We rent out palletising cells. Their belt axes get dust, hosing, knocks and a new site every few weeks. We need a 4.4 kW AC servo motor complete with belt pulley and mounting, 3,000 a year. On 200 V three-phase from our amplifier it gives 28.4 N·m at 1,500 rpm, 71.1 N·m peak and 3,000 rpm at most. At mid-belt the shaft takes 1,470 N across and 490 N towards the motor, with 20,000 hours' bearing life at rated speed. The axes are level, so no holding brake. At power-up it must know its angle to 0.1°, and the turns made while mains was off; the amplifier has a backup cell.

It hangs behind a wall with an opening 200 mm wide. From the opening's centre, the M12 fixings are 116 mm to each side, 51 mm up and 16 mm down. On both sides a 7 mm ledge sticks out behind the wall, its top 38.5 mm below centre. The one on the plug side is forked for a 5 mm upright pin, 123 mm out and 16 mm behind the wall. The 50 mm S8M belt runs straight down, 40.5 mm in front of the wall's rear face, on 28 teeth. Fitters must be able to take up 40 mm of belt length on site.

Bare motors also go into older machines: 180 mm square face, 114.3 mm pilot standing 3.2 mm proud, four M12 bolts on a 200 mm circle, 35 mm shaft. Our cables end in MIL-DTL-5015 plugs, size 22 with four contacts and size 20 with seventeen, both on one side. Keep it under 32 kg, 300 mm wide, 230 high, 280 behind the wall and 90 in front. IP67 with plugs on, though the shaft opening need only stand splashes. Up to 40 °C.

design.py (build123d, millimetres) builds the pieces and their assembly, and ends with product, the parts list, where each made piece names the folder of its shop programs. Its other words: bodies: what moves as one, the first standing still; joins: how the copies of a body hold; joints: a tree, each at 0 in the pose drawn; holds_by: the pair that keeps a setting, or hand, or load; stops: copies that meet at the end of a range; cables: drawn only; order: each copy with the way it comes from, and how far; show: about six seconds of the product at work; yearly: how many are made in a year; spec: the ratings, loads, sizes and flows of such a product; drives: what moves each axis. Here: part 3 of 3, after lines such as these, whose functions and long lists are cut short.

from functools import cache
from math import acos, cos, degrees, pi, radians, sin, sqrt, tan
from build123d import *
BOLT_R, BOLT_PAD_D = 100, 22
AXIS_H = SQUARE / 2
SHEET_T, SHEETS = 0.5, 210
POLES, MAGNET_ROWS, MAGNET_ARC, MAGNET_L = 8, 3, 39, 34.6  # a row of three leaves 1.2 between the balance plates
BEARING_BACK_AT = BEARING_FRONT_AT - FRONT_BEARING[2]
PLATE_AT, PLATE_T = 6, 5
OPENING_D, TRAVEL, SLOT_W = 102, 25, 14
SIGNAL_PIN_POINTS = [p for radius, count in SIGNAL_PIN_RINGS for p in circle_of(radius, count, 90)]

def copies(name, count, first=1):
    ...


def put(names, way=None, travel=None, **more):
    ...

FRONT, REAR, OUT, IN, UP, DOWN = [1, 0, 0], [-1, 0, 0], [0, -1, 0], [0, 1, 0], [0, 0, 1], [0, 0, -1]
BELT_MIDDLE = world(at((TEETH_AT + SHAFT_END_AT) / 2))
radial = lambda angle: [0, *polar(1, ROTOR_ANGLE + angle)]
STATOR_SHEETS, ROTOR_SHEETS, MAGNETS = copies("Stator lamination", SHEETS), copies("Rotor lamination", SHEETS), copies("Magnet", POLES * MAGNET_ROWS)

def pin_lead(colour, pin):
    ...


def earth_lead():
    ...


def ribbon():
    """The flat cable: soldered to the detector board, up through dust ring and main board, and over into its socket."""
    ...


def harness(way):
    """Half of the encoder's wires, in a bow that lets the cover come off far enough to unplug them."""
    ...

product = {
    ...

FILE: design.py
    "bodies": {
        "plate": ["Tension plate-1", "Stop angle-1", "Stop lug-1", "Stop pin-1"],
        "motor": [
            "Spacer-1", "Frame-1", "Stator dowel-1", "Stator screw-1", "Rating label-1", *STATOR_SHEETS, "Slot insulation-1", "Winding-1", "Front bracket-1", "Front O-ring-1", "Bearing cap-1", "Cap O-ring-1", "Shaft seal-1", "Shim-1", "Holding plate-1",
            "Front bearing outer-1", "Rear bearing outer-1", "Rear bracket-1", "Bearing sleeve-1", "Bearing O-ring-1", "Wave washer-1", "Rear O-ring-1", "Earth lug-1", "Earth screw-1", "Box gasket-1", "Power box-1",
            "Power gasket-1", "Power receptacle-1", "Spring mount-1", "Encoder housing-1", "Detector board-1", "Dust ring-1", "Emitter-1", "Main board-1", "Encoder plug-1", "Cover gasket-1",
            "Encoder cover-1", "Signal gasket-1", "Signal receptacle-1", *copies("Signal contact", len(SIGNAL_PIN_POINTS)), *copies("Washer", 8), *copies("Board screw", 3),
            *copies("Encoder bearing outer", 2), *copies("Detector screw", 2), *copies("Holding dowel", 2), "Encoder shim-1", "Emitter pad-1", "Ribbon socket-1", "Earth washer-1", *copies("Seal washer", 8),
            *[c for name in ("Bolt", "Lock washer", "Nut", "Front screw", "Cap screw", "Screw O-ring", "Rear screw", "Power contact", "Box screw", "Mount screw", "Cover screw", "Signal screw") for c in copies(name, 4)]],
        "rotor": [
            "Shaft-1", "Core key-1", *copies("Balance plate", 2), *ROTOR_SHEETS, *MAGNETS, "Magnet band-1", "Front bearing inner-1", "Rear bearing inner-1", "Circlip-1", "Pulley key-1", "Pulley-1",
            "Guide flange-1", "End disc-1", *copies("End washer", 3), *copies("End screw", 3), "Encoder shaft-1", *copies("Encoder bearing inner", 2), "Code disc-1", "Turn magnet-1", "Small lock washer-1", "Encoder screw-1"],
    },
    # Screws without a lock washer or a seal washer go in with thread locker, which is not listed
    "joins": [
        ["Stop angle-1", "Tension plate-1", "weld"], ["Stop lug-1", "Tension plate-1", "weld"], ["Stop pin-1", "Stop angle-1", "weld"],  # MAG
        *[[a, b, "glue"] for stack in (STATOR_SHEETS, ROTOR_SHEETS) for a, b in zip(stack, stack[1:])],  # bonding varnish
        *[[sheet, "Frame-1", "press"] for sheet in STATOR_SHEETS],  # shrunk in
        *[[ROTOR_SHEETS[end], "Shaft-1", "press"] for end in (0, -1)],
        ["Winding-1", "Slot insulation-1", "glue"],  # impregnating varnish
        *[[m, ROTOR_SHEETS[-1 - (2 * (k // POLES) + 1) * SHEETS // (2 * MAGNET_ROWS)], "glue"] for k, m in enumerate(MAGNETS)], ["Magnet band-1", "Magnet-1", "glue"],
        *[[piece, "Shaft-1", "press"] for piece in (*copies("Balance plate", 2), "Front bearing inner-1", "Rear bearing inner-1")],
        ["Stator dowel-1", "Frame-1", "press"], *[[pin, "Front bracket-1", "press"] for pin in copies("Holding dowel", 2)], ["Bearing sleeve-1", "Rear bracket-1", "press"], ["Shaft seal-1", "Bearing cap-1", "press"],
        *[[ring, "Encoder housing-1", "glue"] for ring in copies("Encoder bearing outer", 2)], *[[ring, "Encoder shaft-1", "glue"] for ring in copies("Encoder bearing inner", 2)],  # retaining compound
        ["Code disc-1", "Encoder shaft-1", "glue"], ["Turn magnet-1", "Encoder shaft-1", "glue"], ["Emitter-1", "Main board-1", "solder"], ["Ribbon socket-1", "Main board-1", "solder"],
        ["Encoder plug-1", "Main board-1", "solder"],  # only the socket is soldered; the plug in it pulls out
        ["Pulley-1", "Guide flange-1", "stake"],  # pressed on first
        ["Rating label-1", "Frame-1", "glue"],
    ],
    "joints": [
        {"name": "belt tension", "type": "slide", "on": "plate", "moves": "motor", "at": [PLATE_AT, 0, AXIS_H], "axis": UP, "range": [0, TRAVEL], "holds_by": ["Washer-1", "Tension plate-1"]},
        {"name": "shaft", "type": "hinge", "on": "motor", "moves": "rotor", "at": [BEARING_BACK_AT, 0, AXIS_H], "axis": FRONT},
    ],
    "stops": [{"joint": "belt tension", "at": end, "between": ["Bolt-1", "Tension plate-1"]} for end in (0, TRAVEL)],
    "drives": [{"joint": "shaft", "by": ["Winding-1", "Magnet-1"], "rated": 28.4, "peak": 71.1, "speed": 18000, "brake": False}],  # 3000 rpm at most; rated at 1500
    # Rails: 200 V three-phase, 32.7 A rated and 84 A peak, from the amplifier to power pins A, B, C and by 5.5 mm2 leads to the winding; pin D to the M5 earth screw on the frame's bare seat.
    # 5 V, 0.2 A and the 3.6 V backup cell, from the amplifier to the signal receptacle and by the harness to the main board, which feeds the emitter and, by the flat cable, the detector board.
    # The absolute position at power-up, then A, B and index, return as line-driver pairs. The cell feeds only the turn counter and its two magnetic switches, about 10 uA.
    # There is no brake, fan or stop button: the stop circuit opens the amplifier's contactor. The amplifier's breaker and overload relay protect the winding.
    # The receptacle's four leads are soldered and sleeved on the bench and drawn through the window, so that no slack lies in the box. At the open rear end the phases
    # are crimped to the winding's tails and pin D's lead to the earth lug's, and all are laced to the end turn; the crimps are not drawn
    "cables": [*[pin_lead(colour, pin) for pin, colour in enumerate(("red", "white", "blue", "green"))], earth_lead(), harness(-1), harness(1), ribbon()],
    "order": [
        # The slot liners are pushed in one by one, and the frame is warmed for the stator
        {"group": "stator", "steps": [put(STATOR_SHEETS[0]), *[put(s, FRONT, 2) for s in STATOR_SHEETS[1:]], put("Slot insulation-1", in_place="threaded"), put("Winding-1", in_place="wound")]},
        {"group": "core", "steps": [put(ROTOR_SHEETS[0]), *[put(s, REAR, 2) for s in ROTOR_SHEETS[1:]]]},
        {"group": "cap", "steps": [put("Bearing cap-1"), put("Shaft seal-1", REAR, 15), put("Cap O-ring-1", REAR, 15)]},
        {"group": "front", "steps": [put("Front bracket-1"), put(copies("Holding dowel", 2), REAR, 10), put("Front O-ring-1", REAR, 15), put(copies("Screw O-ring", 4), FRONT, 15)]},
        # Bracket and cap go on the bare rotor, where a gripper reaches the holding plate's rim and sets it on its dowels.
        {"group": "rotor", "steps": [
            put("Shaft-1"), put("Balance plate-1", REAR, 165), put("Core key-1", radial(0), 15), put("@core", REAR, 160), put("Balance plate-2", REAR, 55),
            *[put(m, radial((k % POLES + 0.5) * 360 / POLES), 15) for k, m in enumerate(MAGNETS)], put("Magnet band-1", in_place="wound"),
            put(["Rear bearing inner-1", "Rear bearing outer-1"], REAR, 40), put("Holding plate-1", FRONT, 120), put(["Front bearing inner-1", "Front bearing outer-1"], FRONT, 120), put("Circlip-1", FRONT, 100),
            put("Pulley key-1", radial(0), 15), put("@front", FRONT, 120), put("Shim-1", FRONT, 100), put("@cap", FRONT, 100), put(copies("Cap screw", 4), FRONT, 45)]},
        {"group": "rear", "steps": [put("Rear bracket-1"), put("Bearing sleeve-1", FRONT, 25), put("Wave washer-1", FRONT, 25), put("Bearing O-ring-1", FRONT, 15), put("Rear O-ring-1", FRONT, 20)]},
        {"group": "board", "steps": [put("Main board-1"), put("Ribbon socket-1", REAR, 10), put("Emitter pad-1", FRONT, 10), put("Emitter-1", FRONT, 10), put("Encoder plug-1", REAR, 10)]},
        # The disc is centred and the detector board set to its tracks under a microscope, through the glass, before the detector screws are tightened.
        {"group": "encoder", "steps": [
            put("Encoder housing-1"), put(["Encoder bearing inner-1", "Encoder bearing outer-1"], REAR, 15), put("Encoder shim-1", REAR, 15), put(["Encoder bearing inner-2", "Encoder bearing outer-2"], REAR, 15),
            put("Encoder shaft-1", REAR, 20), put("Detector board-1", REAR, 25), put("Code disc-1", REAR, 25), put("Turn magnet-1", REAR, 25), put(copies("Detector screw", 2), REAR, 30),
            put("Dust ring-1", REAR, 25), put("@board", REAR, 20), put(copies("Board screw", 3), REAR, 30),
            put("Spring mount-1", FRONT, 10), put(copies("Mount screw", 2, 3), FRONT, 10)]},
        {"group": "cover", "steps": [
            put("Encoder cover-1"), put("Signal gasket-1", OUT, 10), put(["Signal receptacle-1", *copies("Signal contact", len(SIGNAL_PIN_POINTS))], OUT, 20),
            put(copies("Seal washer", 4, 5), OUT, 25), put(copies("Signal screw", 4), OUT, 35)]},
        {"group": "stop", "steps": [put("Stop angle-1"), put("Stop pin-1", UP, 10)]},
        {"group": "plate", "steps": [put("Tension plate-1"), put("@stop", OUT, 50), put("Stop lug-1", FRONT, 10)]},
        {"group": "pulley", "steps": [put("Pulley-1"), put("Guide flange-1", REAR, 25)]},
        put("Frame-1"), put("Stator dowel-1", OUT, 15), put("@stator", FRONT, 160), put("Stator screw-1", OUT, 15),
        put("Earth lug-1", OUT, 10), put("Earth washer-1", OUT, 10), put("Earth screw-1", OUT, 15), put("Box gasket-1", OUT, 15), put("Power box-1", OUT, 15), put("Power gasket-1", OUT, 10),
        put(["Power receptacle-1", *copies("Power contact", 4)], OUT, 20), put(copies("Seal washer", 4), OUT, 25), put(copies("Box screw", 4), OUT, 60),
        put("@rotor", FRONT, 190), put(copies("Front screw", 4), FRONT, 40), put("@rear", REAR, 45), put(copies("Rear screw", 4), REAR, 30), put("Rating label-1", OUT, 10),
        put("@encoder", REAR, 20), put(copies("Mount screw", 2), REAR, 45), put("Small lock washer-1", REAR, 20), put("Encoder screw-1", REAR, 35),
        put("Cover gasket-1", REAR, 45), put("@cover", REAR, 45), put(copies("Cover screw", 4), REAR, 65),
        put(copies("Washer", 4, 5), REAR, 180), put(copies("Bolt", 4), REAR, 230), put("Spacer-1", FRONT, 85), put("@plate", FRONT, 100),
        put(copies("Washer", 4), FRONT, 25), put(copies("Lock washer", 4), FRONT, 25), put(copies("Nut", 4), FRONT, 25),
        put("@pulley", FRONT, 80), put("End disc-1", FRONT, 10), put(copies("End washer", 3), FRONT, 10), put(copies("End screw", 3), FRONT, 25),
    ],
    "show": [{"move": {"belt tension": TRAVEL}, "seconds": 1}, {"move": {"shaft": 720}, "seconds": 2}, {"move": {"shaft": -360}, "seconds": 2}, {"move": {"belt tension": 0, "shaft": 0}, "seconds": 1}],
    "spec": {
        "grams": 28500,  # the bare motor's 23.5 kg, with an estimate for plate and pulley
        "ip": 67,  # with the plugs on, and apart from the shaft's lip seal, which keeps out only splashes
        # The continuous rating holds with the plate bolted to the machine's wall, which is the flange's heat sink.
        "volts": 200, "watts": 4400, "mates": [["Front bracket-1", f"PCD {2 * BOLT_R}"]],
        "loads": [{"on": "Pulley-1", "newtons": 1470, "way": DOWN, "at": BELT_MIDDLE}, {"on": "Pulley-1", "newtons": 490, "way": REAR, "at": BELT_MIDDLE}, {"joint": "shaft", "newton_metres": 71.1}]},
}
